I visited a builder of spot-welding cells that supplies makers of car-body parts. They sell the cells from a catalogue and want one floor-standing six-axis industrial robot arm for all their heavy ones. It will carry welding guns or lift panels.

What they need:
- Payload is 165 kg, with its centre up to 300 mm ahead of the tool face.
- Reach is 2,660 mm from the vertical axis to the wrist centre.
- It must face any direction, with no dead sector. The wrist must bend at least 110° each way.
- The three large axes must reach 80°/s and the three wrist axes 130°/s.
- Repeatability is ±0.3 mm.
- It must hold its pose when the power fails. Running into an end stop must not ruin a main member.
- Life is 30,000 working hours among weld spatter, dust and dripping water.

Their cells stand close together. Apart from the reaching arm itself, nothing that turns may pass 750 mm from the vertical axis. Their lifting gear limits the mass to 1,350 kg.

What it must fit:
- Their floor plate has eight M20 threads at (±200, ±288) and (±288, ±200) mm from the vertical axis, and two 20 mm dowels at (±245, 245).
- The tool face is ISO 9409-1-125-6-M10.
- Their control cabinet stays. It has three servo drives of 21 A and three of 11 A, at 3 × 220 V. Its cables end in two size 16 B and two size 10 B heavy-duty plugs.
- Air at 6 bar in an 8 mm hose, and twelve signal wires, must come out on the upper part of the arm.

They expect to take 1,000 a year. The arm without its cabinet should cost us no more than €25,000 to make. They compare us on payload, reach and price, in that order.

## Design

**What the load asks of each axis**

1. The payload weighs 165 × 9.81 = 1,619 N. With its centre 300 mm ahead of the tool face, it lies 520 mm from the wrist centre. That puts 842 N m on the bend axis.

2. I set the links at 312 mm forward to the shoulder, 1,075 to the elbow, 250 up to the forearm and 1,266 along it. The stretched load then lies 1,803 mm from the elbow, which is 2.9 kN m. With the links' own weight I estimate 4.0 kN m at the elbow. The shoulder sees about 8.7 kN m with the load at the tool face.

**Holding up the shoulder with a 21 A drive**

3. The shoulder alone would need 8,700 / (215 × 0.8) = 51 N m from its motor. A motor matched to 21 A gives 28 N m, so something must carry part of the weight.
   - A counterweight giving 5.1 kN m at 1.06 m, the longest lever that the 750 mm limit allows, weighs 490 kg. That breaks the mass limit.
   - A spring balancer weighs about 120 kg, so I choose that.

4. The balancer swings on trunnions 270 mm behind the vertical axis and pulls on a pin 214 mm from the shoulder.
   - With the arm upright, trunnion, pin and shoulder lie nearly in line, so the springs give almost no moment.
   - At 80° forward the rod has come out 211 mm. Three nested springs of 61 N/mm together pull with 24.3 kN on a 211 mm lever, which is 5.1 kN m.
   - They are wound in alternate hands so that their coils cannot lock together.
   - The outer wire sees 8 × 12,600 × 229 / (π × 23³) × 1.15 = 690 MPa. That is high, and the springs must be shot-peened and preset.

**An open arm on one side**

5. A parallel link could keep the elbow motor down at the shoulder. It would carry 4.0 / 0.25 = 16 kN on a 250 mm crank and limit the elbow's travel. I put motor and reducer at the elbow. Their 84 kg costs the shoulder 0.9 kN m, and the elbow gets 270° of travel.

6. The lower arm is screwed to one side of both reducers, whose own bearings carry the joints. It is a hollow iron casting, 110 mm thick with 19 mm faces. Aluminium would save mass that the limit does not ask for, and the cost aim decides for iron.

**A full turn with cables through the middle**

7. The swivel reducer is hollow, and a fixed tube of 90 mm bore guards the cables from its grease. The motor stands beside it and drives through 22 and 106 teeth.

8. A fixed stop would leave a dead sector. A pin on the turntable therefore swings a lever against either of two buffers, 2° past ±180°. In a hard overrun the soft steel pin bends and is replaced. Two soft cups do the same job at the elbow.

**Keeping the wrist light**

9. The three wrist motors stand behind the gear case, close to the elbow axis. At the wrist their 30 kg would add about 0.36 kN m to the elbow's 3.98, which is more than its 4.32.

10. Three tubes, one inside another, carry the drive forward. The innermost is 28 mm across with a 1.5 mm wall. Over the 855 mm between the middles of its splines it would whirl at about 6,200 rpm, or an estimated 5,300 with its hubs, against 3,000 in use. A solid 14 mm bar would whirl at 2,300.

11. Mitre gears at the wrist centre turn the bend reducer. A second, nested train passes through spur gears to the twist reducer. The wrist neck has a flat above and below, so the swinging body clears it by 4 mm at ±125°.

12. The forearm and tilting body hang far out, so they are aluminium. The wrist housing between them stays iron, for the strength of its narrow neck. The forearm's thinnest tube, 138 by 118 mm, sees about 22 MPa from the load and the wrist.

**What the drives give**

13. Two motor sizes serve six axes, which suits the cabinet and the cost aim. All have spring-closed brakes. I take 80% efficiency for a reducer and 98% for each gear pair.
   - Swivel: 28 × 171.5 × 0.8 × 0.98 = 3,760 N m. The payload alone, stretched out, has 1,670 kg m². A peak of 2.5 times the rating brings it to full speed in 0.33 s, and the arm's own mass makes that about 0.6 s.
   - Shoulder: 4,810 N m, against 4,680.
   - Elbow: 4,320 N m, against 3,980.
   - Roll: 1,100 N m, against 842 plus the head's own weight with the wrist bent square.
   - Bend: 1,060 N m, against 842 plus the head's own weight.
   - Twist: 600 N m, limited by its reducer. That holds the load 370 mm off the axis.

   Reducers are cycloidal. At full reach ±0.3 mm is 0.4 arc minutes, and a planetary gear with 3 minutes of play would give 2.3 mm.

**Cables in a place full of spatter**

14. Two bundles rise through the swivel. One serves the two lower motors. The other runs in a 48 mm sleeve up the outside of the lower arm, where it can be replaced. Rubber-lined saddles grip it at four places. User air and signals come out on the elbow housing.

**Making it, at 1,000 a year**

- Large members: sand castings, whose patterns pay back at this volume. Only seats and holes are machined; most of the faces have 3 mm of stock.
- Gears: 16MnCr5, hobbed or milled, then case-hardened. Teeth are not ground, so spur pairs get 0.1 module of backlash. Shims set the mitre pairs.
- Drive tubes: sawn tube with a splined hub welded into each end.
- Balancer pins, rod and bush: turned or sawn; the pins and the rod are ground.
- Brackets, panel and flat covers: laser-cut sheet, bent where needed.
- Bought: motors, reducers, bearings, seals, buffers and sockets.

**Putting it together**

1. With the turntable upside down, fit the seal, swivel reducer, base and cable tube. Turn it over.
2. Fit the swivel motor, shoulder reducer and shoulder motor, then the lower arm.
3. Close the balancer in a press, as its longest spring must be squeezed by about 230 mm. Pin it in.
4. Build the upper arm and wrist on benches. Screw on the upper arm, then push the wrist onto its splines.
5. Lay the harness and close the panel. Grease every gear room through its nipple until it shows at the outlet, and set the zeros with pins.

For service, the balancer's pins have puller threads, and the encoder batteries come out on their own hatch. The balancer itself is opened only in a press. Its front plate's screws have a pin in each socket, so that no common key fits, as the springs would throw the plate at whoever undid them.

**Check against the brief**

The model that follows still lacks the shoulder's soft cups and the bend's yielding stop. Both must be in it before release.

- 165 kg at the tool face: met by estimate. The shoulder needs at most 4.19 kN m of its 4.82.
- 165 kg centred 300 mm ahead: not shown yet. About 35° forward the shoulder needs 4.68 kN m. A reducer of ratio 197, rated for 4.41 kN m, would be overloaded by 6%, so it has one of ratio 215, rated for 4.9 kN m: 28 × 215 × 0.8 = 4,816 N m. The other axes have the torque for it by estimate, the elbow with about 8% to spare. The shoulder has only 3%, so both joints are still to be checked with weighed links and measured efficiency. If either falls short, the links beyond it must be lightened.
- Reach 2,660 mm: met, 2,661. The shoulder stops at 80° forward, where the lower arm gives 1,075 × sin 80° = 1,059 mm. With 312 to the shoulder and √(250² + 1,266²) = 1,290 from the elbow to the wrist centre, that makes 2,661. A forearm of 1,250 mm would leave 2,645, about 15 short.
- No dead sector: met, ±180°.
- Wrist bend 110°: met, 125°.
- Speed: 84°/s on the slowest large axis and 146°/s on the slowest wrist axis, by ratio at 3,000 rpm. There 5.9 kW is only 19 N m and 2.4 kW only 7.6, so what each axis can hold up at the speed asked must be worked out from its motor's torque curve. To be tested under full load.
- Repeatability: to be tested.
- Holding without power: brakes on all six motors; to be tested at full load.
- End stops: missed at the shoulder and the bend. The shoulder has only buffers, and the wrist is limited by the controller alone. The shoulder must get soft cups like the elbow's, and the bend a yielding stop, which may take some of its spare 15°. For both I still have to work out the energy of a full-speed overrun, the force at which they give way, and whether the castings behind them bear it. Soft parts give way at the swivel and the elbow, though the swivel pin's boss is then close to its yield; these are to be tested, and the boss thickened if it yields.
- 30,000 hours: to be tested, once the lives of reducers, gears and bearings are worked out for the cells' duty. The springs are the weak spot, being stressed close to their fatigue limit and short of free travel. Their fatigue life needs the same sum; if it is too short, they get thicker wire and a longer can.
- Spatter, dust and water: sealed joints and mostly sleeved cables; to be tested.
- 750 mm: met, about 610 at the balancer's rear.
- 1,350 kg: met, about 1,170 by estimate.
- Floor plate, tool face, cabinet drives, plugs, air and signals: met in size. The foot has eight 22 mm holes and two 20 mm dowel holes at the given places, and the flange six M10 on 125 mm. Three motors take 21 A and three 11 A. The panel has two 16 B and two 10 B sockets, and an 8 mm air union and twelve wires end at the elbow. The contact layout of the buyer's plugs is still to be asked.
- €25,000: not costed; prices for the castings and bought units must settle it before release. Iron castings, two motor sizes and the balancer in place of a larger shoulder drive serve it.

design.py (build123d, millimetres) builds the pieces and their assembly, and ends with product, the parts list, where each made piece names the folder of its shop programs. Its other words: bodies: what moves as one, the first standing still; joins: how the copies of a body hold; joints: a tree, each at 0 in the pose drawn; stops: copies that meet at the end of a range; loops: pins that close a linkage; couples: gears, screws, belts and cables; followers: pushed along until they touch; springs: their two ends; order: each copy with the way it comes from, and how far; show: about six seconds of the product at work; stands: false if it is held, hung or bolted down; mounted: what a wall, door or bench holds; pushed: stays until it is moved on; yearly: how many are made in a year; spec: the ratings, loads, sizes and flows of such a product; drives: what moves each axis; tools: tool points with their payload; harnesses: wires and cables with their ends, holds and runs, cut to length. Part 1 of 4:

FILE: design.py
"""Six-axis industrial robot, 165 kg payload, 2660 mm reach, with a spring balancer."""

import functools
import math
from collections import namedtuple

from build123d import *


# ---------------------------------------------------------------- how sizes are stated

FRONT, REAR, FAR, NEAR, UP, DOWN = (1, 0, 0), (-1, 0, 0), (0, 1, 0), (0, -1, 0), (0, 0, 1), (0, 0, -1)
CENTRE = [(0, 0)]
PITCH = {3: 0.5, 4: 0.7, 5: 0.8, 6: 1, 8: 1.25, 10: 1.5, 12: 1.75, 14: 2, 16: 2, 20: 2.5}
TAP_DRILL = {3: 2.5, 4: 3.3, 5: 4.2, 6: 5, 8: 6.8, 10: 8.5, 12: 10.2, 14: 12, 16: 14, 20: 17.5}
CLEARANCE = {3: 3.4, 4: 4.5, 5: 5.5, 6: 6.6, 8: 9, 10: 11, 12: 13.5, 14: 15.5, 20: 22}

# A machined seat: (diameter, depth) steps from its face inward; a negative depth is a spigot. groove: a circlip's or O-ring's (diameter, depth, width).
Seat = namedtuple("Seat", "name plane steps at groove", defaults=(CENTRE, None))
# The ring behind a flange that is faced for the screw heads. broken: the angles between which its rim is chamfered.
Land = namedtuple("Land", "plane inside outside height broken", defaults=(5, (0, 360)))
# An O-ring's groove in a face, on a circle; stretch lies between the two halves of an oval one.
Groove = namedtuple("Groove", "plane circle stretch", defaults=(0,))
# A lead-in of 30 degrees at the mouth of a bore that an O-ring enters.
Funnel = namedtuple("Funnel", "plane d depth")
Holes = namedtuple("Holes", "name plane at d depth thread thread_depth pitch reamed", defaults=(0, 0, 0, False))
# The ends of holes that lie open to the hand, and are countersunk.
Mouths = namedtuple("Mouths", "name plane at d")
# thinner: what comes off each tooth, in modules. A spur pair has 0.1 module of backlash, as its teeth grow in the quench and are not ground
Teeth = namedtuple("Teeth", "module count start end thinner", defaults=(0.05,))
Mitre = namedtuple("Mitre", "module count width back")
Keyway = namedtuple("Keyway", "width reach start end")
# A turned piece: (diameter, from, to) lengths along z, outside and inside; tapers: the ends over which a seal's lip is led; neck: a relief with round corners.
Turned = namedtuple("Turned", "outside inside tapers neck", defaults=((), (), None))
Bearing = namedtuple("Bearing", "name bore outside width grams")
Circlip = namedtuple("Circlip", "size groove thick slot rim")
Reducer = namedtuple("Reducer", "name outside pilot carrier flange top gears case_m case_at carrier_m carrier_at recess bore crank sun ratio rated kg")
Motor = namedtuple("Motor", "name square flange pilot spigot circle screw shaft reach key tip body brake length cap sockets rated kg")
Socket = namedtuple("Socket", "size window screws")
Spring = namedtuple("Spring", "outside wire coils free")


def face(origin, normal, spin=0):
    plane = Plane(origin, x_dir=FAR if normal[0] else FRONT, z_dir=normal)
    return Plane(plane.location * Rot(0, 0, spin))


def back(plane, at=0):
    """The face that looks the other way, so far along the normal."""
    return Plane(plane.offset(at).origin, x_dir=plane.x_dir, z_dir=-plane.z_dir)


def polar(radius, angle):
    return radius * math.cos(math.radians(angle)), radius * math.sin(math.radians(angle))


def radial(plane, radius, angle, height=0):
    """The face that looks outward from the plane's normal, at that angle and height."""
    return Plane(plane.location * Rot(0, 0, angle) * Pos(radius, 0, height) * Rot(0, 90, 0))


def ring(circle, count):
    return [polar(circle / 2, (k + 0.5) * 360 / count) for k in range(count)]


def groups(*rows):
    """Three groups of screws between a reducer's cranks; a row is (circle, count, degrees apart)."""
    return [polar(circle / 2, middle + (k - (count - 1) / 2) * step) for middle in (60, 180, 300) for circle, count, step in rows for k in range(count)]


def grid(across, along):
    return [(a * across / 2, b * along / 2) for a in (-1, 1) for b in (-1, 1)]


def tapped(name, plane, at, thread, depth):
    return Holes(name, plane, at, TAP_DRILL[thread], depth + 2 * PITCH[thread], thread, depth, PITCH[thread])


def buffer_holes(*planes):
    return [tapped("buffer", plane, CENTRE, 8, BUFFER_STUD + 3) for plane in planes]


def zero_hole(plane, d, depth):
    """An axis stands at its reference when a pin, or on the wrist a gauge with two pins, enters this hole in both its links."""
    return Holes("zeroing hole", plane, CENTRE, d, depth, reamed=True)


def grease_port(plane, at, depth):
    """M10x1 for a DIN 71412 nipple or a DIN 906 plug."""
    return Holes("grease port", plane, at, 9, depth, 10, 10, 1)


def mouths(holes):
    return Mouths(holes.name, holes.plane, holes.at, holes.thread or holes.d)


def seat_mouths(seat):
    return Mouths(seat.name, seat.plane, seat.at, seat.steps[0][0])


def far_mouths(holes, thick):
    """Where the holes come out of a wall so thick."""
    return mouths(holes)._replace(plane=back(holes.plane, -thick), at=[(x, -y) for x, y in holes.at])


# ---------------------------------------------------------------- axes and pose

SHOULDER_X, SHOULDER_Z = 312, 690
LOWER_ARM, ELBOW_OFFSET, FOREARM, FLANGE_X = 1075, 250, 1266, 220
SWIVEL, LEAN, DIP = 3, 22, 10
LEAN_FORWARD, LEAN_BACK, ELBOW_DOWN, ELBOW_UP, BEND_RANGE = 80, 65, 80, 190, 125

BASE = Rot(0, 0, -SWIVEL)
ARM = Pos(SHOULDER_X, 0, SHOULDER_Z) * Rot(0, -LEAN, 0)
ELBOW = ARM * Pos(0, 0, LOWER_ARM) * Rot(0, LEAN + DIP, 0)
TUBE = ELBOW * Pos(0, 0, ELBOW_OFFSET)
WRIST = TUBE * Pos(FOREARM, 0, 0)

STOCK, DRAFT, LEAD_IN = 3, 1.5, 0.5  # on cast faces that are machined; on cast walls; on every seat and shaft end
EDGE_BREAK = 0.5  # on the cut edges that a hand meets
PLAY, FIT = 0.04, 0.01  # off each spigot's diameter; a bearing is so much tight on its shaft, and slides in its housing by as much
MITRE_BACKLASH = 0.02  # off each tooth, in modules; shims set the pair after hardening
NECK_RADIUS = 2  # in the reliefs behind the twist's splines
ARM_PIN, WRIST_PIN = 10, 6  # zeroing pins
CORD, GROOVE_WIDTH, GROOVE_DEPTH = 3, 4, 2.3  # O-rings between faces are squeezed 23%
THIN_CORD, THIN_WIDTH, THIN_DEPTH = 2, 2.65, 1.6  # and those in bores 16 to 20%

# ---------------------------------------------------------------- bought units

SWIVEL_UNIT = Reducer("hollow cycloidal reducer 440", 440, 370, 330, (40, 75), 100, (106, 126), 12, ring(410, 24), 14, groups((280, 6, 14)), 200, 132, 116, 128, 35.6, 3920, 84)
SHOULDER_UNIT = Reducer("cycloidal reducer 370", 370, 318, 280, (40, 80), 112, (120, 138), 12, ring(345, 24), 12, groups((246, 4, 16), (200, 3, 18)), 160, 40, 75, 30, 215, 4900, 66)
ELBOW_UNIT = Reducer("cycloidal reducer 325", 325, 276, 244, (40, 80), 112, (120, 138), 12, ring(301, 16), 12, groups((208, 3, 20), (160, 3, 22)), 130, 40, 66, 30, 193, 4900, 57)
ROLL_UNIT = Reducer("hollow cycloidal reducer 220", 220, 182, 160, (40, 62), 72, (76, 90), 10, ring(201, 12), 10, groups((138, 4, 22)), 100, 60, 56, 58, 41, 1100, 13)
BEND_UNIT = Reducer("cycloidal reducer 200", 200, 166, 146, (26, 52), 58, (63, 75), 8, ring(184, 18), 10, groups((114, 3, 20)), 92, 36, 42, 32, 41, 1080, 11)
TWIST_UNIT = Reducer("cycloidal reducer 184", 184, 150, 130, (18, 42), 52, (56, 68), 8, ring(168, 16), 8, groups((98, 4, 22)), 64, 12, 37, 22, 81, 600, 8)
SPIGOT, RECESS = 4, 5  # the spigot that centres a link in a carrier, and the carrier's recess
INPUT_END, INPUT_TIP, BEND_CARRIER_GRIP = 97, 12, 45
GREASE_WAY, GREASE_WAY_R = 12, 83  # through the swivel's carrier

# A motor's shaft points along +z from its flange; its sockets are (mouth, way out, diameter), power first.
MAIN_MOTOR = Motor("AC servo motor 5.9 kW 200 V", 180, 20, 114.3, 4, 200, 12, 35, 60, (10, 3), 10, 195, 245, 290, 116,
                   (((0, 110, -168), FAR, 40), ((0, 76, -268), FAR, 16)), 28, 27)
WRIST_MOTOR = Motor("AC servo motor 2.4 kW 200 V", 130, 12, 110, 6, 145, 8, 24, 50, (8, 3), 8, 96, 132, 176, 100,
                    (((-15, 82, -62), DOWN, 26), ((17, 82, -62), DOWN, 16)), 11.5, 10)

CENTRE_BEARING = Bearing("thin ball bearing 6824, 120 x 150 x 16", 120, 150, 16, 560)
CASE_BEARING = Bearing("ball bearing 6010, 50 x 80 x 16", 50, 80, 16, 260)
ROLL_BEARING = Bearing("sealed double-row angular ball bearing 3012-2RS, 60 x 95 x 26", 60, 95, 26, 600)
BEND_BEARING = Bearing("sealed double-row angular ball bearing 3008-2RS, 40 x 68 x 21", 40, 68, 21, 250)
TWIST_BEARING = Bearing("double-row angular ball bearing 3005, 25 x 47 x 16", 25, 47, 16, 100)
NOSE_BEARING = Bearing("thin ball bearing 61903 C3, 17 x 30 x 7", 17, 30, 7, 18)
TAIL_BEARING = Bearing("sealed thin ball bearing 61802-2RS C3, 15 x 24 x 5", 15, 24, 5, 7)
SUPPORT_BEARING = Bearing("thin ball bearing 6816, 80 x 100 x 10", 80, 100, 10, 150)
PIVOT_BEARING = Bearing("sealed spherical roller bearing BS2-2207-2RS, 35 x 72 x 28, greased for life", 35, 72, 28, 520)  # it aligns itself, and bears 85 kN at rest
SHAFT_CLIP_15, SHAFT_CLIP_25, SHAFT_CLIP_40 = Circlip(15, 14.3, 1, 1.1, 2.2), Circlip(25, 23.9, 1.2, 1.3, 3), Circlip(40, 37.5, 1.75, 1.85, 4.4)  # DIN 471
BORE_CLIP_47, BORE_CLIP_68, BORE_CLIP_72 = Circlip(47, 49.5, 1.75, 1.85, -4.4), Circlip(68, 71, 2.5, 2.65, -6.1), Circlip(72, 75, 2.5, 2.65, -6.4)  # DIN 472
MOTOR_SEAL, ROLL_SEAL, TUBE_SEAL, SUPPORT_SEAL = (65, 80, 8), (60, 80, 8), (100, 120, 12), (80, 100, 7)  # DIN 3760: shaft, bore, width
WIPER = (45, 55, 7)
SHIM, SHIMS = 0.3, {17: 24, 25: 35, 37: 47, 40: 50, 55: 68, 75: 95}  # DIN 988, bore: outside; chosen at assembly, in steps of 0.05
BUFFER_D, SMALL_BUFFER_D, BUFFER_HEIGHT, BUFFER_STUD, OVERRUN = 40, 30, 10, 14, 2  # an axis meets its buffer so many degrees past its range
TALL_BUFFER, BUFFER_GIVE = 25, 3  # the small buffers are squeezed by no more than this; then metal bears
CLIP_BORES, CLIP_WIDTH, CLIP_WALL, CLIP_TAB = {"Large": 25, "Small": 17}, 20, 3, 12  # DIN 3016 clips with a rubber cushion
HOSE_D, LINER_D, LINER_BORE, LINER_SQUEEZE = 48, 52, 24.5, 0.3  # the slit rubber liner is narrower than the bundle that it grips
SOCKET_10B, SOCKET_16B = Socket((43, 93, 29), (35, 60), (32, 83)), Socket((43, 113, 29), (35, 82), (32, 103))  # heavy-duty housings
SOCKET_FOOT, STANDOFF, UNION_THREAD, INSERT_DEPTH = 4, 12, 16, 14
EARTH_THREAD, EARTH_COLLAR, LUG = 9, 4, 1
FOREARM_WASHER, BEND_WASHER, END_WASHER = (10.5, 20, 2), (8.4, 15, 1.6), (10.5, 30, 2.5)  # ISO 7089, 7092 and 7093


def case_seat(unit, output, faced):
    return Seat("reducer seat", back(output, unit.flange[1]), [(faced, 0), (unit.pilot, unit.top - unit.flange[1] + 2)])


def carrier_seat(unit, output, faced, *bores, groove=None):
    return Seat("carrier face", output, [(faced, 0), (unit.recess - PLAY, -SPIGOT), *bores], groove=groove)


def carrier_groove(unit, output):
    return Groove(output, unit.recess + 2 * GROOVE_WIDTH)


def motor_seat(motor, plane, *bores):
    return Seat("motor seat", plane, [(round(1.38 * motor.square + 1), 0), (motor.pilot, motor.spigot + 1), *bores])


def motor_holes(motor, plane):
    return tapped("motor screws", plane, ring(motor.circle, 4), motor.screw, 2 * motor.screw)


def journal(bearing):
    return bearing.bore + FIT


def housing(bearing):
    return bearing.outside + FIT


def clip_groove(clip, floor, bearing):
    return clip.groove, floor - bearing.width, clip.slot


SEALED_BORE = (MOTOR_SEAL[1], 20), (70, 34)

# ---------------------------------------------------------------- base

DECK_Z, DECK, FOOT_Z, FOOT_SUNK, FOOT_HALF, EYE_AT = 150, 28, 38, 2, 318, 290
BASE_BODY = [(0, 8), (292, 8), (292, 33), (279, 34, 10), (254, 158, 14), (236, 172, 6), (234, 216, 3), (0, 216)]
BASE_WELL = [(47, 100), (47, 157), (103, 157), (103, 153), (166, 153), (170, 143, 3), (223, 143, 6), (224, 215), (244, 222), (246, 300), (0, 300), (0, 100)]
BASE_ROOM = [(0, -5), (262, -5), (232, 124, 14), (170, 124), (164, 119), (0, 119)]
BASE_RIB = [(186, 130), (186, 112), (256, 12), (270, 12), (244, 130)]
FOOT_PLATE = (604, 10, 34)
FOOT_PAD = [(FOOT_HALF, FOOT_HALF, 27), (150, FOOT_HALF, 20), (130, 232), (232, 130), (FOOT_HALF, 150, 20)]
FLOOR_AT = grid(400, 576) + grid(576, 400)
PANEL_X, PANEL_Z, BOX_WIDTH = -425, 152, 300
BOX_SIDE = [(-450, 24), (-150, 24), (-150, 200), (-215, 212, 60), (-268, 280, 40), (-450, 280, 22)]
BOX_ROOM = [(-413, 36), (-120, 36), (-120, 116), (-256, 116, 14), (-256, 226), (-277, 254), (-413, 254)]
BOX_CORNERS = [(-248, -116), (-248, 116)]  # cored out beside the well
PANEL_RECESS, PANEL_WINDOW, PANEL_SIZE, PANEL_SHEET, SHEET = (280, 236), (236, 196), (274, 230), 4, 3
BLOCK_Y, BLOCK_Z, BLOCK_SIZE, BLOCK_NOTCH = -280, 120, (176, 108, 30), (70, 26)
FOOT_BOSS = (154, -228)
# The swivel turns a little over once round, so its stop is a lever that the turntable's pin swings against either of two buffers, and then onto an anvil
# The pin bears the drive's peak elastically (280 MPa). An overrun at full speed and reach (4.1 kJ) bends it by 26 degrees under 100 kN, and it is replaced.
DOG_X, DOG_D, LEVER_X, LEVER_Z = 272, 50, -400, 286
LEVER_LENGTH, LEVER_WIDTH, LEVER_THICK, LEVER_HUB, LEVER_PIVOT, LEVER_BUFFER = 154, 32, 25, 48, 20, 80
PAD_FACE, ANVIL_FACE = LEVER_WIDTH / 2 + BUFFER_HEIGHT, LEVER_WIDTH / 2 + BUFFER_GIVE
ANVIL = [(56, PAD_FACE, 4), (100, PAD_FACE, 2), (100, ANVIL_FACE, 1), (120, ANVIL_FACE, 1), (124, 98, 12), (56, 98, 12)]  # along the swung lever, and across it
LEVER_SILL = (32, 150, 5, (-312, 0))  # takes the lever's tip when the bent pin presses it down
DOG_AT_STOP = Vector(polar(DOG_X, 180 - OVERRUN)) - Vector(LEVER_X, 0)
LEVER_SWING = round(math.degrees(math.atan2(DOG_AT_STOP.Y, DOG_AT_STOP.X) + math.asin((DOG_D + LEVER_WIDTH) / 2 / DOG_AT_STOP.length)), 1)
ZERO_POST, SWIVEL_ZERO_Z, DRAIN_ANGLE = (30, 26, 5, (0, 245)), 238, 120

SWIVEL_OUT = face((0, 0, DECK_Z), UP)
DECK_UNDER = back(SWIVEL_OUT, -DECK)
FOOT_UNDER, FOOT_TOP = face((0, 0, 0), DOWN), face((0, 0, FOOT_Z), UP)
BLOCK_FACE = face((0, BLOCK_Y, BLOCK_Z), NEAR)
PANEL_FACE = face((PANEL_X, 0, PANEL_Z), REAR, 180)
TIE_SCREWS, TIE_RISE, TIE_WIDTH, TIE_SHEET, TIE_X = [(-64, 0), (-48, 0)], 18, 24, 2, (-74, -30, 18)
BASE_TIE = face((-270, 0, 36), UP)
LEVER_FACE = face((LEVER_X, 0, LEVER_Z), UP)
LEVER_STOPS = [Plane(LEVER_FACE.location * Rot(0, 0, way * LEVER_SWING) * face((LEVER_BUFFER, way * (LEVER_WIDTH / 2 + BUFFER_HEIGHT), LEVER_THICK / 2), (0, -way, 0)).location) for way in (1, -1)]
TUBE_BORE = TUBE_SEAL[0] + 0.1
BASE_SEATS = [
    Seat("foot pads", FOOT_UNDER, [(290, 0)], grid(470, 470)),
    Seat("deck underside", DECK_UNDER, [(320, -STOCK), (316, 0), (TUBE_BORE, 8)]),
    carrier_seat(SWIVEL_UNIT, SWIVEL_OUT, 344, (TUBE_BORE, DECK + 1)),
    Seat("floor screw faces", FOOT_TOP, [(44, -FOOT_SUNK), (42, 0)], FLOOR_AT),
    Seat("eye bolt faces", FOOT_TOP, [(38, 0)], grid(2 * EYE_AT, 2 * EYE_AT)),
    Seat("side block face", BLOCK_FACE, [(140, 0)], [(-48, 0), (48, 0)]),
    Seat("stop lever face", LEVER_FACE, [(LEVER_HUB + 8, 0)]),
]
SWIVEL_GROOVE = carrier_groove(SWIVEL_UNIT, SWIVEL_OUT)
TUBE_FUNNEL = Funnel(DECK_UNDER, TUBE_BORE, 3)
DECK_HOLES = Holes("carrier screws", DECK_UNDER, SWIVEL_UNIT.carrier_at, CLEARANCE[14], DECK + 2)
GUARD_HOLES = tapped("cable tube screws", DECK_UNDER, ring(120, 4), 6, 14)
EYE_HOLES = tapped("eye bolts", FOOT_TOP, grid(2 * EYE_AT, 2 * EYE_AT), 16, FOOT_Z + 5)
BLOCK_HOLES = tapped("side block screws", BLOCK_FACE, [(x, z + 8) for x, z in grid(112, 48)], 12, 22)
PANEL_HOLES = tapped("panel screws", PANEL_FACE, grid(254, 200) + [(-127, 0), (127, 0)], 6, 15)
BASE_TIE_HOLES = tapped("tie bracket screws", BASE_TIE, TIE_SCREWS, 6, 15)
EARTH_HOLE = tapped("earth stud", face((-388, 30, 36), UP), CENTRE, 6, 15)
BOX_HOLES = tapped("outer earth screw and clip", face((-403, -BOX_WIDTH / 2, 0), NEAR), [(0, 160), (0, 250)], 6, 17)
PIVOT_HOLE = tapped("stop lever pivot", LEVER_FACE, CENTRE, 16, 40)
# The swivel's grease goes in on the turntable, down through the reducer, and out by a drain in the deck
DRAIN = Holes("grease drain", radial(SWIVEL_OUT, 262, DRAIN_ANGLE, -15), CENTRE, 16.5, 186, 18, 14, 1.5)
FLOOR_HOLES = Holes("floor screws", FOOT_TOP, FLOOR_AT, CLEARANCE[20], FOOT_Z + 2)
FLOOR_DOWELS = Holes("floor dowels", FOOT_UNDER, [(-245, -245), (245, -245)], 20, FOOT_Z + 4, reamed=True)
BOX_FLOOR_HOLES = [holes._replace(plane=back(holes.plane, -12)) for holes in (BASE_TIE_HOLES, EARTH_HOLE)]
BASE_HOLES = [DECK_HOLES, GUARD_HOLES, EYE_HOLES, BLOCK_HOLES, PANEL_HOLES, *BOX_FLOOR_HOLES, FLOOR_HOLES, BOX_HOLES, PIVOT_HOLE, *buffer_holes(*LEVER_STOPS),
              DRAIN, Holes("drain inlet", SWIVEL_OUT.offset(SPIGOT), [polar(GREASE_WAY_R, DRAIN_ANGLE)], GREASE_WAY, 18),
              FLOOR_DOWELS, zero_hole(face((0, 256, SWIVEL_ZERO_Z), FAR), ARM_PIN, 24)]
BASE_MOUTHS = [*map(mouths, (FLOOR_HOLES, FLOOR_DOWELS, *BOX_FLOOR_HOLES, BOX_HOLES)), far_mouths(FLOOR_HOLES, FOOT_Z), far_mouths(EYE_HOLES, FOOT_Z), far_mouths(FLOOR_DOWELS, FOOT_Z + FOOT_SUNK)]
LEVER_UNDER = face((0, 0, 0), DOWN)
LEVER_SEAT = Seat("pivot bore", face((0, 0, LEVER_THICK), UP), [(LEVER_HUB + 8, 0), (LEVER_PIVOT, LEVER_THICK + 1)])

BLOCK_TOP, BLOCK_UNDER, BLOCK_SUNK = face((0, 0, BLOCK_SIZE[2]), UP), face((0, 0, 0), DOWN), 13
SIDE_BLOCK_SEATS = [Seat("counterbores", BLOCK_TOP, [(20, BLOCK_SUNK)], BLOCK_HOLES.at)]
SIDE_BLOCK_HOLES = [Holes("screw holes", BLOCK_TOP, BLOCK_HOLES.at, CLEARANCE[12], BLOCK_SIZE[2] + 1), tapped("user threads", BLOCK_TOP, [(x, z + 14) for x, z in grid(48, 36)], 12, 18)]
SIDE_BLOCK_MOUTHS = [seat_mouths(*SIDE_BLOCK_SEATS), mouths(SIDE_BLOCK_HOLES[1])]
TUBE_GROOVE = (TUBE_BORE - 2 * THIN_DEPTH, 12, 12 + THIN_WIDTH)
CABLE_TUBE = Turned([(136, -8, 0), (TUBE_SEAL[0] - PLAY, 0, TUBE_GROOVE[1]), TUBE_GROOVE, (TUBE_SEAL[0] - PLAY, TUBE_GROOVE[2], 228)], [(90, -8, 228)], [228])
CABLE_TUBE_HOLES = [Holes("screw holes", face((0, 0, -8), DOWN), GUARD_HOLES.at, CLEARANCE[6], 9)]

# ---------------------------------------------------------------- turntable

HUB_Y, MOTOR_Y = -200, 15  # output faces of the shoulder and elbow reducers; flanges of their motors
CAN_Y, TRUNNION_X, TRUNNION_Z, TRUNNION_SPAN, TRUNNION_D = -268, -270, 630, 420, 50
PLATFORM_Z, SWIVEL_MOTOR_Z, SEAL_Z = 335, 385, 340
CENTRE_TEETH, SWIVEL_TEETH = Teeth(2.5, 106, 0, 20), Teeth(2.5, 22, 81, 103)
SWIVEL_MOTOR_Y = CENTRE_TEETH.module * (CENTRE_TEETH.count + SWIVEL_TEETH.count) / 2
SHELF_Z, DRUM_EDGE = 330, 3
DRUM = [(0, 222), (227, 222), (230, PLATFORM_Z, DRUM_EDGE), (92, PLATFORM_Z, 5), (86, SEAL_Z + 8), (0, SEAL_Z + 8)]
DRUM_ROOM = [(0, 220), (182, 220), (182, 249), (175, 249), (173, 311, 10), (88, 311), (86, 309), (72, 309), (72, 323), (57, 323), (57, 337), (50, 337), (50, 352), (0, 352)]
# The cups round the shoulder and elbow reducers, from the reducer's face to the motor's.
TOWER_CUP = [(0, -3), (187, -3), (189, 4), (212, 4, 8), (213, 34), (212, 52, 14), (124, 122, 10), (122, 138), (0, 138)]
TOWER_ROOM = [(0, -5), (156, -5), (156, 36), (155, 62, 10), (66, 112, 10), (32, 112), (32, 140), (0, 140)]
TOWER_WEB = [(150, 326), (208, 326), (470, 442), (400, 560), (150, 600)]
DOG_Z, DOG_SOCKET, DOG_BOSS = 400, 120, 57  # the stop pin's socket: its mouth, its depth, and the radius of its boss
DOG_ROOT = [(DOG_X, 0, DOG_BOSS - 3), (DOG_X - 50, -90, 14), (DOG_X + 46, -90, 14)]
TOWER_LEG = [(196, 326), (232, 326), (420, 478), (400, 500)]
TOWER_GUSSET = [(-100, 326), (150, 326), (150, 350), (10, 600), (-100, 600)]
FAR_CHEEK = [(-205, 326), (160, 326), (160, 795), (-150, 768, 200), (-250, 740, 80), (-332, 640, 56), (-290, 520, 200), (-238, 410, 200)]
CHEEK_WINDOW = [(62, 342, 10), (146, 342, 10), (146, 530, 30), (62, 530, 30)]
NEAR_CHEEK = [(-236, 386, 8), (-54, 386), (-54, 350, 6), (86, 350, 6), (86, 412), (-268, 700, 54), (-352, 634, 54), (-262, 504, 200)]
CHEEK_THICK, TRUNNION_BOSS = 31, 112
SHELF = [(-236, 394, 8), (-88, SHELF_Z, 20), (-4, SHELF_Z, 1.5), (-6, 374, 6), (-62, 374, 30), (-200, 440, 30), (-244, 446, 8)]  # deep, as the near trunnion twists it
CHEEK_PAD, CHEEK_POCKET, CHEEK_PLATE = (-160, 522, 76, 52), (-150, 424, 80, 30), [(-52, 352, 6), (64, 352, 6), (64, 414, 6), (30, 440, 6), (-52, 440, 6)]
CHEEK_BOSSES = [(-18, 452), (-18, 378)]
STOP_Y, STOP_RADIUS, STOP_ANGLE = -180, 275, 52
REAR_STOP = face((97, STOP_Y, 828), UP)
FRONT_STOP = Plane(Pos(SHOULDER_X, STOP_Y, SHOULDER_Z) * Rot(0, STOP_ANGLE, 0) * Pos(STOP_RADIUS, 0, -BUFFER_HEIGHT))
REAR_STOP_SIDE, FRONT_STOP_SIDE = [(-39, 0), (-37, -42), (0, -146, 2.5), (8, -70), (39, 0)], [(-56, 0), (-72, -70), (-60, -84), (30, -18), (32, 0)]
WEB_RIM = [(262, 354), (440, 433), (432, 451), (254, 372, 6)]
REAR_STOP_POCKET = [(-27, -12, 5), (-5, -80, 4), (23, -12, 5)]
REAR_LUG = Rot(0, LEAN_BACK + OVERRUN, 0) * Pos(-SHOULDER_X, 0, -SHOULDER_Z) * REAR_STOP.offset(BUFFER_HEIGHT).location  # on the lower arm
REAR_LUG_END = face((REAR_LUG * Pos(8, 20, 20)).position, FAR)
TOWER_EAR, EAR_THICK = face(REAR_LUG_END.origin + (SHOULDER_X, 4, SHOULDER_Z), NEAR), 76  # faces that lug when the arm is upright

SHOULDER_OUT = face((SHOULDER_X, HUB_Y, SHOULDER_Z), FAR)
SWIVEL_SEAT, SHOULDER_SEAT = case_seat(SWIVEL_UNIT, SWIVEL_OUT, 466), case_seat(SHOULDER_UNIT, SHOULDER_OUT, 382)
SWIVEL_MOTOR_FACE = face((0, SWIVEL_MOTOR_Y, SWIVEL_MOTOR_Z), UP)
SHOULDER_MOTOR_FACE = face((SHOULDER_X, MOTOR_Y, SHOULDER_Z), FAR)
TRUNNION_FACES = [face((TRUNNION_X, CAN_Y + way[1] * TRUNNION_SPAN / 2, TRUNNION_Z), way) for way in (NEAR, FAR)]
CHEEK_Y = [plane.offset(-STOCK).origin.Y for plane in TRUNNION_FACES]
CENTRE_BEARING_Z = 310
ARM_TIE, GUSSET_TIE = face((70, -300, 352), UP, -90), face((154, -20, 550), REAR, -90)
CLIP_PAD, CLIP_PAD_SIZE = face((-36, CHEEK_Y[1] + 14, 690), FAR), (112, 30, 6)  # high over the cable tube, so that 0.6 m of each bundle takes the swivel's twist
CLIP_PLACES = {"Large": Plane(CLIP_PAD.location * Pos(16, 0)), "Small": Plane(CLIP_PAD.location * Pos(-20, 0) * Rot(0, 0, 180))}
BRACKET_FACE = face((86, -461, 385), FRONT)
TURNTABLE_SEATS = [
    SWIVEL_SEAT,
    Seat("centre bearing seat", face((0, 0, CENTRE_BEARING_Z + 2), DOWN), [(178, 0), (housing(CENTRE_BEARING), 14), (140, 16), (TUBE_SEAL[1], SEAL_Z - CENTRE_BEARING_Z - 2), (106, 38)]),
    motor_seat(MAIN_MOTOR, SWIVEL_MOTOR_FACE, *SEALED_BORE),
    SHOULDER_SEAT,
    motor_seat(MAIN_MOTOR, SHOULDER_MOTOR_FACE, *SEALED_BORE),
    *[Seat("trunnion bore", plane, [(TRUNNION_BOSS + 4, 0), (TRUNNION_D, 36)]) for plane in TRUNNION_FACES],
]
SWIVEL_CASE_HOLES = tapped("swivel case screws", SWIVEL_SEAT.plane, SWIVEL_UNIT.case_at, 12, 24)
SHOULDER_CASE_HOLES = tapped("shoulder case screws", SHOULDER_SEAT.plane, SHOULDER_UNIT.case_at, 12, 24)
SWIVEL_MOTOR_HOLES, SHOULDER_MOTOR_HOLES = motor_holes(MAIN_MOTOR, SWIVEL_MOTOR_FACE), motor_holes(MAIN_MOTOR, SHOULDER_MOTOR_FACE)
TRUNNION_HOLES = [tapped("trunnion screws", plane, ring(72, 4), 8, 16) for plane in TRUNNION_FACES]
TURNTABLE_TIE_HOLES = [tapped("tie bracket screws", plane, TIE_SCREWS, 6, 13) for plane in (ARM_TIE, GUSSET_TIE)]
CLIP_HOLES = [tapped("harness clip screw", plane, [(CLIP_BORES[size] / 2 + CLIP_TAB, 0)], 6, 13) for size, plane in CLIP_PLACES.items()]
DOG_HOLE = Holes("stop pin socket", face((DOG_X, 0, DOG_Z), DOWN), CENTRE, DOG_D, DOG_SOCKET)
DOG_KEEPER = tapped("stop pin screw", face((DOG_X, DOG_BOSS, DOG_Z + 60), FAR), CENTRE, 10, 36)
DOG_GROOVE = (DOG_D - 6, 54, 66)
STOP_PIN = Turned([(DOG_D - 0.2, LEVER_Z + 2 - DOG_Z, DOG_GROOVE[1]), DOG_GROOVE, (DOG_D - 0.2, DOG_GROOVE[2], DOG_SOCKET)])
BRACKET_HOLES = tapped("hose bracket screws", BRACKET_FACE, [(0, -18), (0, 10)], 8, 16)
SWIVEL_GREASE = grease_port(face((0, 0, PLATFORM_Z), UP), [(-140, 40), (-112, 92)], 30)
SHOULDER_GREASE = grease_port(SHOULDER_MOTOR_FACE, [(0, -104), (0, 104)], 52)
FORK_HOLES = tapped("fork pocket screws", face((CHEEK_PAD[0], CHEEK_Y[0] - 6, CHEEK_PAD[1]), NEAR), [(-19, 0), (19, 0)], 12, 20)
TOWER_ZERO_HOLE = zero_hole(TOWER_EAR, ARM_PIN, EAR_THICK + 2)
TURNTABLE_RIMS = [SWIVEL_SEAT.plane, SWIVEL_MOTOR_FACE, SHOULDER_SEAT.plane, SHOULDER_MOTOR_FACE, *TRUNNION_FACES]
TURNTABLE_HOLES = [
    SWIVEL_CASE_HOLES, SHOULDER_CASE_HOLES, SWIVEL_MOTOR_HOLES, SHOULDER_MOTOR_HOLES, *TRUNNION_HOLES, *TURNTABLE_TIE_HOLES, BRACKET_HOLES, SWIVEL_GREASE, SHOULDER_GREASE,
    *buffer_holes(REAR_STOP, FRONT_STOP), *CLIP_HOLES, DOG_HOLE, DOG_KEEPER,
    FORK_HOLES, zero_hole(face((0, DRUM[1][0] + 1, SWIVEL_ZERO_Z), FAR), ARM_PIN, 12), TOWER_ZERO_HOLE,
]
TURNTABLE_MOUTHS = [mouths(FORK_HOLES), mouths(TOWER_ZERO_HOLE), far_mouths(TOWER_ZERO_HOLE, EAR_THICK)]

# ---------------------------------------------------------------- lower arm: z runs from the shoulder axis to the elbow's

ARM_NEAR, ARM_FAR, ARM_WALL, ARM_EDGE, WEB_Y = -326, -216, 19, 20, -240
ARM_SIDE = [(0, 0, 180), (-290, 170, 500), (630, 880, -500), (4, LOWER_ARM, 154), (-505, 836, -400), (-212, 260, -130)]  # arcs: centre, radius
PIN_X, PIN_Z, EAR_RADIUS, EAR_GAP = -212, -27, 57, 46
EAR_SIDE = [(PIN_X, PIN_Z, EAR_RADIUS), (-90, -20, 104)]
POCKETS = [(0, 150, 68), (LOWER_ARM, 131, 106)]  # height, radius, angle of the first rib
POCKET_RIB, POCKET_STEP, POCKET_BOSS = 16, 22, 46
SLOT_AT, SLOT_SIZE, CORE_HOLES = (32, 532), (250, 76), [(50, 300), (16, 770)]
FRONT_LUG = [polar(195, LEAN_FORWARD + OVERRUN - STOP_ANGLE), (*polar(306, LEAN_FORWARD + OVERRUN - STOP_ANGLE), 5), (262, 176, 5), (190, 204)]
FRONT_LUG_HEIGHT = 112  # from the middle of the arm
HOSE_PLATES = [face((30, ARM_NEAR - 4, 176), NEAR, -6), face((4, ARM_NEAR - 4, 866), NEAR, 184)]
PLATE_SIZE, PLATE_SCREWS = (120, 218), [(-44, 78), (44, 78)]
SADDLE_SIZE, SADDLE_SHEET, CLAMP_SCREWS, HOSE_RISE = (96, 56), 2, [(-39, 0), (39, 0)], LINER_D / 2 - LINER_SQUEEZE
ELBOW_LUG_ANGLE, ELBOW_LUG_R, ELBOW_LUG_SIZE, ELBOW_LUG_Y = -120, 186, (42, 44), -165  # the elbow's stop
ELBOW_LUG = Plane(Pos(0, 0, LOWER_ARM) * Rot(0, -ELBOW_LUG_ANGLE, 0) * face((ELBOW_LUG_R, ELBOW_LUG_Y, 0), FAR).location)
ARM_BOSSES = [(93, 840), (128, 482), (166, 190), (-62, 482)]

ARM_OUT = [face((0, HUB_Y, height), FAR, -angle) for height, _, angle in POCKETS]
ARM_WEBS = [back(plane, WEB_Y - HUB_Y) for plane in ARM_OUT]
PIN_FACE = face((PIN_X, ARM_NEAR - 1, PIN_Z), NEAR)
LOWER_ARM_SEATS = [
    carrier_seat(SHOULDER_UNIT, ARM_OUT[0], 296),
    carrier_seat(ELBOW_UNIT, ARM_OUT[1], 260),
    Seat("shoulder screw faces", ARM_WEBS[0], [(22, 0)], SHOULDER_UNIT.carrier_at),
    Seat("elbow screw faces", ARM_WEBS[1], [(22, 0)], ELBOW_UNIT.carrier_at),
    Seat("rod pin bore", PIN_FACE, [(92, 0), (PIVOT_BEARING.bore, 112)]),
]
SHOULDER_GROOVE, ELBOW_GROOVE = carrier_groove(SHOULDER_UNIT, ARM_OUT[0]), carrier_groove(ELBOW_UNIT, ARM_OUT[1])
ARM_CARRIER_HOLES = [Holes("carrier screws", plane, unit.carrier_at, CLEARANCE[12], HUB_Y - WEB_Y + 2) for plane, unit in zip(ARM_WEBS, (SHOULDER_UNIT, ELBOW_UNIT))]
PIN_HOLES = tapped("rod pin screws", PIN_FACE, ring(60, 4), 6, 13)
PLATE_HOLES = [tapped("hose plate screws", plane, PLATE_SCREWS, 8, 14) for plane in HOSE_PLATES]
ARM_CLAMP_HOLES = [tapped("hose clamp screws", plane, CLAMP_SCREWS, 6, 14) for plane in HOSE_PLATES]
LOWER_ARM_HOLES = [*ARM_CARRIER_HOLES, PIN_HOLES, *PLATE_HOLES, *ARM_CLAMP_HOLES, *[zero_hole(plane, ARM_PIN, 12) for plane in (REAR_LUG_END, ELBOW_LUG)]]

# ---------------------------------------------------------------- balancer: z runs from the trunnions toward the rod pin

TRUNNION = Vector(TRUNNION_X, CAN_Y, TRUNNION_Z)
ROD_PIN_AT = (ARM * Pos(PIN_X, CAN_Y, PIN_Z)).position
CAN = Plane(TRUNNION, x_dir=FAR, z_dir=ROD_PIN_AT - TRUNNION).location
EYE_Z = (ROD_PIN_AT - TRUNNION).length
CAN_REAR, CAN_MOUTH, CAN_FRONT, CAN_BOSS, CAN_BOSS_D = -202, 262, 290, 172, 100
CAN_BODY = [(0, CAN_REAR - STOCK), (50, CAN_REAR - STOCK), (54, CAN_REAR + 1), (140, CAN_REAR + 2, 40), (141, -142), (143, -139), (143, -133), (141.5, -130), (142, -118), (144, -115), (144, -109), (142.5, -106),
            (152, 150), (156, 156), (157, 184), (160, 188), (160, 208), (163, 213), (163, CAN_MOUTH + STOCK), (0, CAN_MOUTH + STOCK)]
CAN_ROOM = [(0, -210), (28, -210), (28, -191), (132, -191, 34), (135, 270), (0, 270)]
CAN_PILOT, CROWN, ROD_D, ROD_LENGTH, ROD_THREAD, BUSH_D = 276, 10, 45, 440, 20, 62
EYE_RADIUS, EYE_SHANK, EYE_NECK, EYE_WIDTH, STUD_LENGTH = 48, 73, 50, 40, 50
PISTON_Z = EYE_Z - EYE_SHANK - ROD_LENGTH
# Three nested springs, 6 apart all round and wound in alternate hands, pull with 11.5 kN when the arm is upright and 24 kN at full stretch.
# There they see 700 MPa, and are 40 or more longer than solid (EN 13906).
SPRINGS = {"Outer": Spring(252, 23, 7, 630), "Second": Spring(194, 17, 9.75, 690), "Inner": Spring(148, 14, 12.5, 635)}
SPRING_SEAT, SPRING_SUNK, SPRING_RIDGE, SPRING_PLAY = -26, 28, 14, 1.5  # each stands in a groove of its own, in the piston and in the front plate
SPRING_GUIDES = [each.outside - 2 * each.wire - SPRING_PLAY for each in SPRINGS.values()]
SPRING_ENDS = PISTON_Z + SPRING_SEAT, CAN_MOUTH + SPRING_SUNK
PISTON_FACE, PISTON_HUB = SPRING_SEAT + SPRING_RIDGE, 10
PISTON = Turned([(214, -44, -38), (238, -38, SPRING_SEAT), (SPRING_GUIDES[0], SPRING_SEAT, PISTON_FACE), (SPRING_GUIDES[-1], PISTON_FACE, PISTON_HUB)],
                [(34, -44, -20), (CLEARANCE[20], -20, 0), (ROD_D + PLAY, 0, PISTON_HUB)])


def spring_grooves(sunk, hub):
    """A seat's steps for the three springs, with a ridge between each two and a hub in the middle."""
    tops = sunk - SPRING_RIDGE, sunk - SPRING_RIDGE, -hub
    return [step for each, guide, top in zip(SPRINGS.values(), SPRING_GUIDES, tops) for step in ((each.outside + 2 * SPRING_PLAY, sunk), (guide, top))]


PISTON_SEAT = Seat("spring seats", face((0, 0, PISTON_FACE), UP), [(210, 0), *spring_grooves(SPRING_RIDGE, PISTON_HUB - PISTON_FACE)[2:]])
BUSH_BORE, BUSH_GREASE = ROD_D + 0.15, -26  # pressing it in closes its bore by half the play
BUSH = Turned([(BUSH_D + 0.08, -90, 0), (70, 0, 4)],
              [(BUSH_BORE, -90, BUSH_GREASE - 2.5), (ROD_D + 3, BUSH_GREASE - 2.5, BUSH_GREASE + 2.5), (BUSH_BORE, BUSH_GREASE + 2.5, 4 - WIPER[2]), (WIPER[1], 4 - WIPER[2], 4)])
TRUNNION_PIN = Turned([(90, -8, 0), (TRUNNION_D - 0.03, 0, 34), (43, 34, 37.5), (PIVOT_BEARING.bore - FIT, 37.5, 66)])
ROD_PIN = Turned([(76, -6, 0), (PIVOT_BEARING.bore - 0.02, 0, 108)], tapers=[108])  # the trunnions locate the balancer; the eye's bearing finds its place along this pin
PIVOT_SEAT, PIVOT_RELIEF = PIVOT_BEARING.outside - 2 * FIT, 64

CAN_MOUTH_FACE, CAN_REAR_FACE = face((0, 0, CAN_MOUTH), UP), face((0, 0, CAN_REAR), DOWN)
CAN_BOSS_FACES = [face((way[0] * CAN_BOSS, 0, 0), way) for way in (REAR, FRONT)]
CAN_SEATS = [
    Seat("mouth", CAN_MOUTH_FACE, [(332, 0), (CAN_PILOT, 8)]),
    Seat("cap face", CAN_REAR_FACE, [(110, 0)]),
    *[Seat("trunnion bearing seat", plane, [(CAN_BOSS_D + 8, 0), (PIVOT_SEAT, PIVOT_BEARING.width), (PIVOT_RELIEF, PIVOT_BEARING.width + 2)]) for plane in CAN_BOSS_FACES],
]
MOUTH_HOLES, CAP_HOLES = tapped("front plate screws", CAN_MOUTH_FACE, ring(299, 12), 12, 26), tapped("cap screws", CAN_REAR_FACE, ring(78, 4), 6, 20)
CAP_D = 96  # longer screws in the cap's holes jack the piston forward, so that the rod pin goes in and out without load
SLING_HOLE = tapped("sling eye", face((0, 156, -112), FAR), CENTRE, 12, 18)
BREATHER_HOLE = Holes("breather", Plane.XY.offset(SHEET), [(0, 16)], 9, 7, 10, 5, 1)
CROWN_TOP = CAN_FRONT + CROWN + STOCK
FRONT_PLATE_BODY = [(29, 212), (42, 212, 4), (44, 240, 5), (54, 242, 3), (62, CAN_MOUTH - 7), (63, CAN_MOUTH + 11, 3), (123, CAN_MOUTH + 11, 3), (124, CAN_MOUTH - 7), (163, CAN_MOUTH - 7),
                    (162, CAN_FRONT + STOCK), (141, CAN_FRONT + STOCK, 2), (140, CROWN_TOP), (50, CROWN_TOP), (49, CAN_FRONT + STOCK, 2), (29, CAN_FRONT + STOCK)]
FRONT_PLATE_FACE = face((0, 0, CAN_FRONT), UP)
FRONT_PLATE_SEATS = [
    Seat("outer face and bush bore", FRONT_PLATE_FACE, [(332, 0), (274, -CROWN), (106, 0), (BUSH_D, 92)], groove=(82, 2.5 - BUSH_GREASE, 5)),
    Seat("spigot and spring seats", back(CAN_MOUTH_FACE), [(332, 0), (CAN_PILOT - 0.4, -SPIGOT), *spring_grooves(SPRING_SUNK, 66)]),
]
FRONT_PLATE_HOLES = Holes("screw holes", FRONT_PLATE_FACE, MOUTH_HOLES.at, CLEARANCE[12], CAN_FRONT - CAN_MOUTH + 8)
ROD_GREASE = grease_port(FRONT_PLATE_FACE, [(0, 43)], 2.5 - BUSH_GREASE)  # to the groove round the bush
BUSH_HOLES = [Holes("grease way", radial(Plane.XY, BUSH_D / 2, angle, BUSH_GREASE), CENTRE, 4, 9) for angle in (90, 270)]
ROD_HOLES = [*[tapped("rod end", plane, CENTRE, ROD_THREAD, 36) for plane in (face((0, 0, 0), DOWN), face((0, 0, ROD_LENGTH), UP))],
             Holes("tommy bar hole", face((ROD_D / 2, 0, 70), FRONT), CENTRE, 14, ROD_D + 1)]  # it never reaches the bush
EYE_FLOOR = (EYE_WIDTH + PIVOT_BEARING.width) / 2
ROD_EYE_SEATS = [Seat("bearing seat", face((0, 0, EYE_WIDTH / 2), UP), [(90, 0), (PIVOT_SEAT, EYE_FLOOR), (PIVOT_RELIEF, EYE_WIDTH + 1)], groove=clip_groove(BORE_CLIP_72, EYE_FLOOR, PIVOT_BEARING))]
ROD_EYE_HOLES = [tapped("stud", face((-EYE_SHANK, 0, 0), REAR), CENTRE, ROD_THREAD, 24)]
TRUNNION_PIN_HOLES = [Holes("screw holes", face((0, 0, -8), DOWN), ring(72, 4), CLEARANCE[8], 9), tapped("puller thread", face((0, 0, -8), DOWN), CENTRE, 10, 12)]
ROD_PIN_HOLES = [Holes("screw holes", face((0, 0, -6), DOWN), PIN_HOLES.at, CLEARANCE[6], 7), tapped("puller thread", face((0, 0, -6), DOWN), CENTRE, 10, 12)]

# ---------------------------------------------------------------- elbow housing and forearm: x runs along the forearm from the elbow axis

MOTOR_X, CASE_X, CASE_D, CASE_BORE, FOREARM_FLANGE, ROLL_X = 130, 250, 254, 212, 32, 1046
ROLL_TEETH, BEND_TEETH = Teeth(2, 102, 80, 100), Teeth(2, 102, 52, 72)  # from the motors' face
ROLL_PINION_TEETH, BEND_PINION_TEETH = Teeth(2, 34, 79, 101), Teeth(2, 34, 51, 73)
FOREARM_SPIGOT, FOREARM_RING, FOREARM_RING_BORE, ROLL_SEAL_X = 9, 6, 211.5, 954
MOTOR_RISE = 14  # degrees by which the outer motors stand above the middle one
SIDE_MOTOR_Y, SIDE_MOTOR_Z = polar(ROLL_TEETH.module * (ROLL_TEETH.count + ROLL_PINION_TEETH.count) / 2, MOTOR_RISE)
ELBOW_CUP = [(0, -3), (167, -3), (166, 56, 14), (124, 118, 10), (122, 138), (0, 138)]
ELBOW_ROOM = [(0, -5), (135, -5), (135, 31), (130, 31), (128, 66, 10), (66, 112, 10), (32, 112), (32, 140), (0, 140)]
MOTOR_PLATE = [(-67, -67, 14), (67, -67, 14), (70, -34), (199, -34, 14), (199, 100, 14), (66, 100, 20), (50, 70), (-50, 70), (-66, 100, 20), (-199, 100, 14), (-199, -34, 14), (-70, -34)]
LOBE_D, LOBE_ROOM, MOTOR_PLATE_THICK = 108, 84, 38
ELBOW_WEB = [(60, -150), (205, -92, 20), (246, -72), (246, 190), (134, 222), (120, 172, 20), (20, 160)]
ELBOW_RIB = [(60, -110), (170, -80), (170, 150), (134, 150), (50, 120)]
TUNNEL = [(156, -92, 12), (248, -72, 8), (248, 150), (156, 150)]
TUNNEL_ROOM = [(172, -72, 6), (236, -58, 6), (236, 118, 6), (172, 118, 6)]
HOOD = [(169, -98, 12), (248, -72, 8), (248, 104), (169, 104)]
HOOD_Y, HOOD_WALL_X, HOOD_TOP = -206, 236, 236
HOOD_COVER = [(170, 108, 4), (248, 108, 4), (248, 226, 4), (234, 226, 4), (230, 168, 24), (176, 160, 24), (168, 190, 4), (144, 190, 4)]
HOOD_SHEET = 2
# Each of the elbow's buffers stands in a cup of mild steel. Its wall bears the drive's peak (58 kN), folds under about 100 kN in an overrun, and is replaced
CUP_D, CUP_WALL = 40, 3
CUP_HEIGHT = CUP_WALL + TALL_BUFFER - BUFFER_GIVE
CRUSH_CUP = Turned([(CUP_D, 0, CUP_HEIGHT)], [(CLEARANCE[8], 0, CUP_WALL), (CUP_D - 2 * CUP_WALL, CUP_WALL, CUP_HEIGHT)])
ELBOW_STOP_Y, ELBOW_STOP_SIDE = -185, [(-22, 0), (23, 0, 2), (23, -16, 4), (-4, -42, 4), (-22, -42)]
ELBOW_STOPS = [Plane(Rot(0, limit - way * OVERRUN - ELBOW_LUG_ANGLE, 0) * face((ELBOW_LUG_R, ELBOW_STOP_Y, way * (ELBOW_LUG_SIZE[1] / 2 + CUP_WALL + TALL_BUFFER)), (0, 0, -way)).location)
               for way, limit in ((1, -ELBOW_DOWN), (-1, ELBOW_UP))]
ELBOW_ZERO, ELBOW_EAR_SIDE = -45, [(168, -161, 2), (200, -161, 3), (200, -96, 3), (150, -96), (150, -116), (168, -116)]  # the ear faces the lower arm's lug at that angle
ELBOW_EAR = Rot(0, ELBOW_ZERO - ELBOW_LUG_ANGLE, 0)

ELBOW_OUT = face((0, HUB_Y, 0), FAR)
ELBOW_SEAT = case_seat(ELBOW_UNIT, ELBOW_OUT, 330)
ELBOW_MOTOR_FACE = face((0, MOTOR_Y, 0), FAR)
CASE_FACE = face((CASE_X, 0, ELBOW_OFFSET), FRONT)
WRIST_MOTOR_FACES = [face((MOTOR_X, side * SIDE_MOTOR_Y, ELBOW_OFFSET + abs(side) * SIDE_MOTOR_Z), REAR) for side in (-1, 1, 0)]  # roll, bend, twist
ELBOW_CLAMP = face((HOOD_WALL_X, -150, 146), REAR, -35)
USER_FACE = face((248, -162, -6), FRONT)
STAY_FACE, STAY_LENGTH, STAY_SCREWS = face((18, -24, 141), UP, 90), 119, [(10, 0), (28, 0)]

ELBOW_SEATS = [
    ELBOW_SEAT,
    motor_seat(MAIN_MOTOR, ELBOW_MOTOR_FACE, *SEALED_BORE),
    Seat("forearm seat", CASE_FACE, [(CASE_D + 8, 0), (CASE_BORE, 14)], groove=(CASE_BORE + 2 * THIN_DEPTH, FOREARM_RING, THIN_WIDTH)),
    Seat("case bearing seat", CASE_FACE.offset(-84), [(104, 0), (housing(CASE_BEARING), CASE_BEARING.width), (70, 18), (44, 32)]),
    *[motor_seat(WRIST_MOTOR, plane, (76, 34)) for plane in WRIST_MOTOR_FACES[:2]],
    motor_seat(WRIST_MOTOR, WRIST_MOTOR_FACES[2]),
    Seat("motor plate between the seats", WRIST_MOTOR_FACES[2], [(32, 0)], [(-62, -90), (62, -90)]),
]
ELBOW_RIMS = [ELBOW_MOTOR_FACE, CASE_FACE, WRIST_MOTOR_FACES[2]]
MOTOR_GROOVES = [Groove(plane, WRIST_MOTOR.pilot + 2 * GROOVE_WIDTH) for plane in WRIST_MOTOR_FACES]
ELBOW_CASE_HOLES = tapped("elbow case screws", ELBOW_SEAT.plane, ELBOW_UNIT.case_at, 12, 24)
ELBOW_MOTOR_HOLES = motor_holes(MAIN_MOTOR, ELBOW_MOTOR_FACE)
WRIST_MOTOR_HOLES = [motor_holes(WRIST_MOTOR, plane) for plane in WRIST_MOTOR_FACES]
FOREARM_SCREW_HOLES = tapped("forearm screws", CASE_FACE, [polar(117, middle + (k - 2.5) * step) for middle, step in ((90, 21), (270, 30)) for k in range(6)], 10, 21)  # clear of the pinions' rooms
ELBOW_GREASE = grease_port(ELBOW_MOTOR_FACE, [(0, -104), (0, 104)], 58)
CASE_GREASE = [grease_port(radial(CASE_FACE, CASE_D / 2 + 3, angle, -behind), CENTRE, 26) for angle, behind in ((90, 16), (-55, 55))]  # in at the top, out at the bottom
USER_HOLES = tapped("user socket screws", USER_FACE, grid(*SOCKET_10B.screws), 4, 14)
USER_AIR = Holes("air port", USER_FACE, [(100, 10)], 13, 16, 14, 14, 1)
HOOD_HOLES = tapped("hood cover screws", face((0, HOOD_Y, 0), NEAR), [(242, 124), (242, 210)], 5, 11)
STAY_HOLES = tapped("cable stay screws", STAY_FACE, STAY_SCREWS, 6, 13)
ELBOW_HOLES = [STAY_HOLES, ELBOW_CASE_HOLES, ELBOW_MOTOR_HOLES, *WRIST_MOTOR_HOLES, FOREARM_SCREW_HOLES, ELBOW_GREASE, *CASE_GREASE, USER_HOLES, USER_AIR, HOOD_HOLES,
               Holes("hose clamp screws", back(ELBOW_CLAMP, -12), CLAMP_SCREWS, CLEARANCE[6], 14), *buffer_holes(*ELBOW_STOPS),
               zero_hole(Plane(ELBOW_EAR * face((ELBOW_LUG_R, ELBOW_EAR_SIDE[0][1], 0), NEAR).location), ARM_PIN, 72)]

FOREARM_BODY = [(40, 238), (CASE_D / 2, 238), (CASE_D / 2, CASE_X + FOREARM_FLANGE + 2), (78, CASE_X + FOREARM_FLANGE + 3.5, 18), (69, 460), (69, 700), (73, 900, 12), (94, 912, 6), (110, 940, 10), (110, 987),
                (88, 987), (87, 951, 3), (52, 951), (49, ROLL_SEAL_X + STOCK), (31, ROLL_SEAL_X + STOCK), (31, 939), (72, 939, 5), (61, 910), (59, 700), (59, 460), (63, 280, 8), (40, 280)]
FOREARM_RIBS, FOREARM_RIB = (466, 664), (96, 160, 18)  # for the user's valves and hoses
FOREARM_REAR, ROLL_OUT = face((CASE_X, 0, 0), REAR), face((ROLL_X, 0, 0), REAR)
ROLL_SEAT = case_seat(ROLL_UNIT, ROLL_OUT, 228)
FOREARM_SEATS = [
    Seat("rear spigot", FOREARM_REAR, [(CASE_D + 8, 0), (CASE_BORE - PLAY, -FOREARM_SPIGOT), (housing(ROLL_BEARING), ROLL_BEARING.width + SHIM), (86, 32)]),
    ROLL_SEAT,
    Seat("seal seat", face((ROLL_SEAL_X, 0, 0), FRONT), [(108, 0), ROLL_SEAL[1:], (66, 17)]),
]
FOREARM_LAND = Land(back(FOREARM_REAR, -FOREARM_FLANGE), 212, CASE_D)
ROLL_CASE_HOLES = tapped("roll case screws", ROLL_SEAT.plane, ROLL_UNIT.case_at, 10, 26)
ROLL_GREASE = [grease_port(face((963, 0, 116 * way[2]), way), CENTRE, 30) for way in (UP, DOWN)]
FOREARM_HOLES = [ROLL_CASE_HOLES, *ROLL_GREASE, Holes("screw holes", FOREARM_REAR, [(y, -z) for y, z in FOREARM_SCREW_HOLES.at], CLEARANCE[10], FOREARM_FLANGE + 2),
                 tapped("user threads", face((0, 0, FOREARM_RIB[1] / 2), UP), [(x, y) for x in FOREARM_RIBS for y in (-34, 34)], 6, 12), zero_hole(face((968, 110, 0), FAR), WRIST_PIN, 8)]

# ---------------------------------------------------------------- wrist: the origin is the wrist centre

NECK_D, WAIST_D, WRIST_FLANGE_D, WRIST_FLANGE = 92, 82, 178, 26
BEND_Y, HUB_FAR, GEAR_FACE_Y, TWIST_X, TOOL_D = -62, 56, 106, 203, 160
BEND_MITRE, TWIST_MITRE = Mitre(2.5, 24, 10, 34.5), Mitre(2, 20, 8, 23.5)
CROSS_TEETH = Teeth(2, 44, 84, 98)
CROSS_X = CROSS_TEETH.module * CROSS_TEETH.count
BEND_JOURNAL, CROSS_JOURNAL, OUTPUT_JOURNAL, NOSE_JOURNAL, SUPPORT_Y = 37, 35, 24.3, 25, 69  # from each mitre's apex to its bearing
SUPPORT_SEAL_Y = SUPPORT_Y - 1 - SUPPORT_SEAL[2]
RELIEF_X, RELIEF_Z, RELIEF_D = -54, 39, 48  # flats on the neck: the cross tube clears them by 4 at the ends of the bend's range, and by 2 after the overrun
NECK_X = ROLL_X - FOREARM
MARK_LUG = face((NECK_X + WRIST_FLANGE / 2, 0, -WRIST_FLANGE_D / 2 + 4), DOWN)  # for the roll's zero mark
MARK_LUG_SIZE, MARK_LUG_HEIGHT = (16, 24, 4), 14
NECK = [(0, NECK_X - 7), (WRIST_FLANGE_D / 2, NECK_X - 7), (WRIST_FLANGE_D / 2, NECK_X + WRIST_FLANGE + 2), (NECK_D / 2, NECK_X + WRIST_FLANGE + 3.5, 12), (WAIST_D / 2, 0), (0, 0)]
WRIST_HUB = [(0, BEND_Y - 7), (72, BEND_Y - 7), (71, -36, 3), (NECK_D / 2, -35, 5), (NECK_D / 2, HUB_FAR + STOCK), (0, HUB_FAR + STOCK)]
WRIST_ROOM = [(0, -72), (31, -72), (31, 22, 8), (20, 28), (20, 62), (0, 62)]
TILT_RING = (160, 200, 25)  # bore, outside, thickness
TILT_NOSE = [(0, 90), (28, 90), (28.5, 106), (36, 119, 4), (72, 120, 4), (92, 139, 4), (92, 164), (0, 164)]
TILT_ROOM = [(0, 88), (20, 88), (20, 132), (66, 132, 3), (67, 152), (72, 152), (72, 166), (0, 166)]
TILT_BRIDGE, BRIDGE_HALF = [(77, -86, 6), (144, -86, 6), (144, -48, 6), (77, -48, 6)], 48
GEAR_CASE_R, GEAR_ROOM_R, GEAR_SCREW_R, CROSS_TUBE = 70, 51, 62, 58
BEND_COVER_BODY = [(0, 31), (78, 31, 4), (80, -STOCK), (100, -STOCK), (99, 14 + STOCK), (84, 14 + STOCK), (83, 36, 6), (71, 38, 2), (70, 43, 2), (0, 43)]
GEAR_COVER_RIM, GEAR_COVER_HEIGHT = 8, 14

NECK_OUT, BEND_OUT, TWIST_OUT = face((NECK_X, 0, 0), REAR), face((0, BEND_Y, 0), NEAR, 60), face((TWIST_X, 0, 0), REAR)
HUB_FACE, GEAR_FACE = face((0, HUB_FAR, 0), FAR), face((0, GEAR_FACE_Y, 0), FAR)
WRIST_SEATS = [
    carrier_seat(ROLL_UNIT, NECK_OUT, WRIST_FLANGE_D + 8, (BEND_BEARING.outside + 0.4, -NECK_X - BEND_JOURNAL - BEND_BEARING.width), (housing(BEND_BEARING), -NECK_X - BEND_JOURNAL), (65, -NECK_X - 24)),
    carrier_seat(BEND_UNIT, BEND_OUT, 152, (housing(BEND_BEARING), -BEND_Y - BEND_JOURNAL), (65, -BEND_Y - 18), groove=clip_groove(BORE_CLIP_68, -BEND_Y - BEND_JOURNAL, BEND_BEARING)),
    Seat("cross bearing seat", HUB_FACE, [(NECK_D + 8, 0), (housing(TWIST_BEARING), HUB_FAR - CROSS_JOURNAL), (44, 34)]),
    *[Seat("relief", face((RELIEF_X, 0, RELIEF_Z * way[2]), way), [(RELIEF_D, 0)]) for way in (UP, DOWN)],
]
ROLL_GROOVE, BEND_GROOVE = carrier_groove(ROLL_UNIT, NECK_OUT), Groove(BEND_OUT, 133)  # the bend carrier's screws come through from the grease, so its ring lies outside them
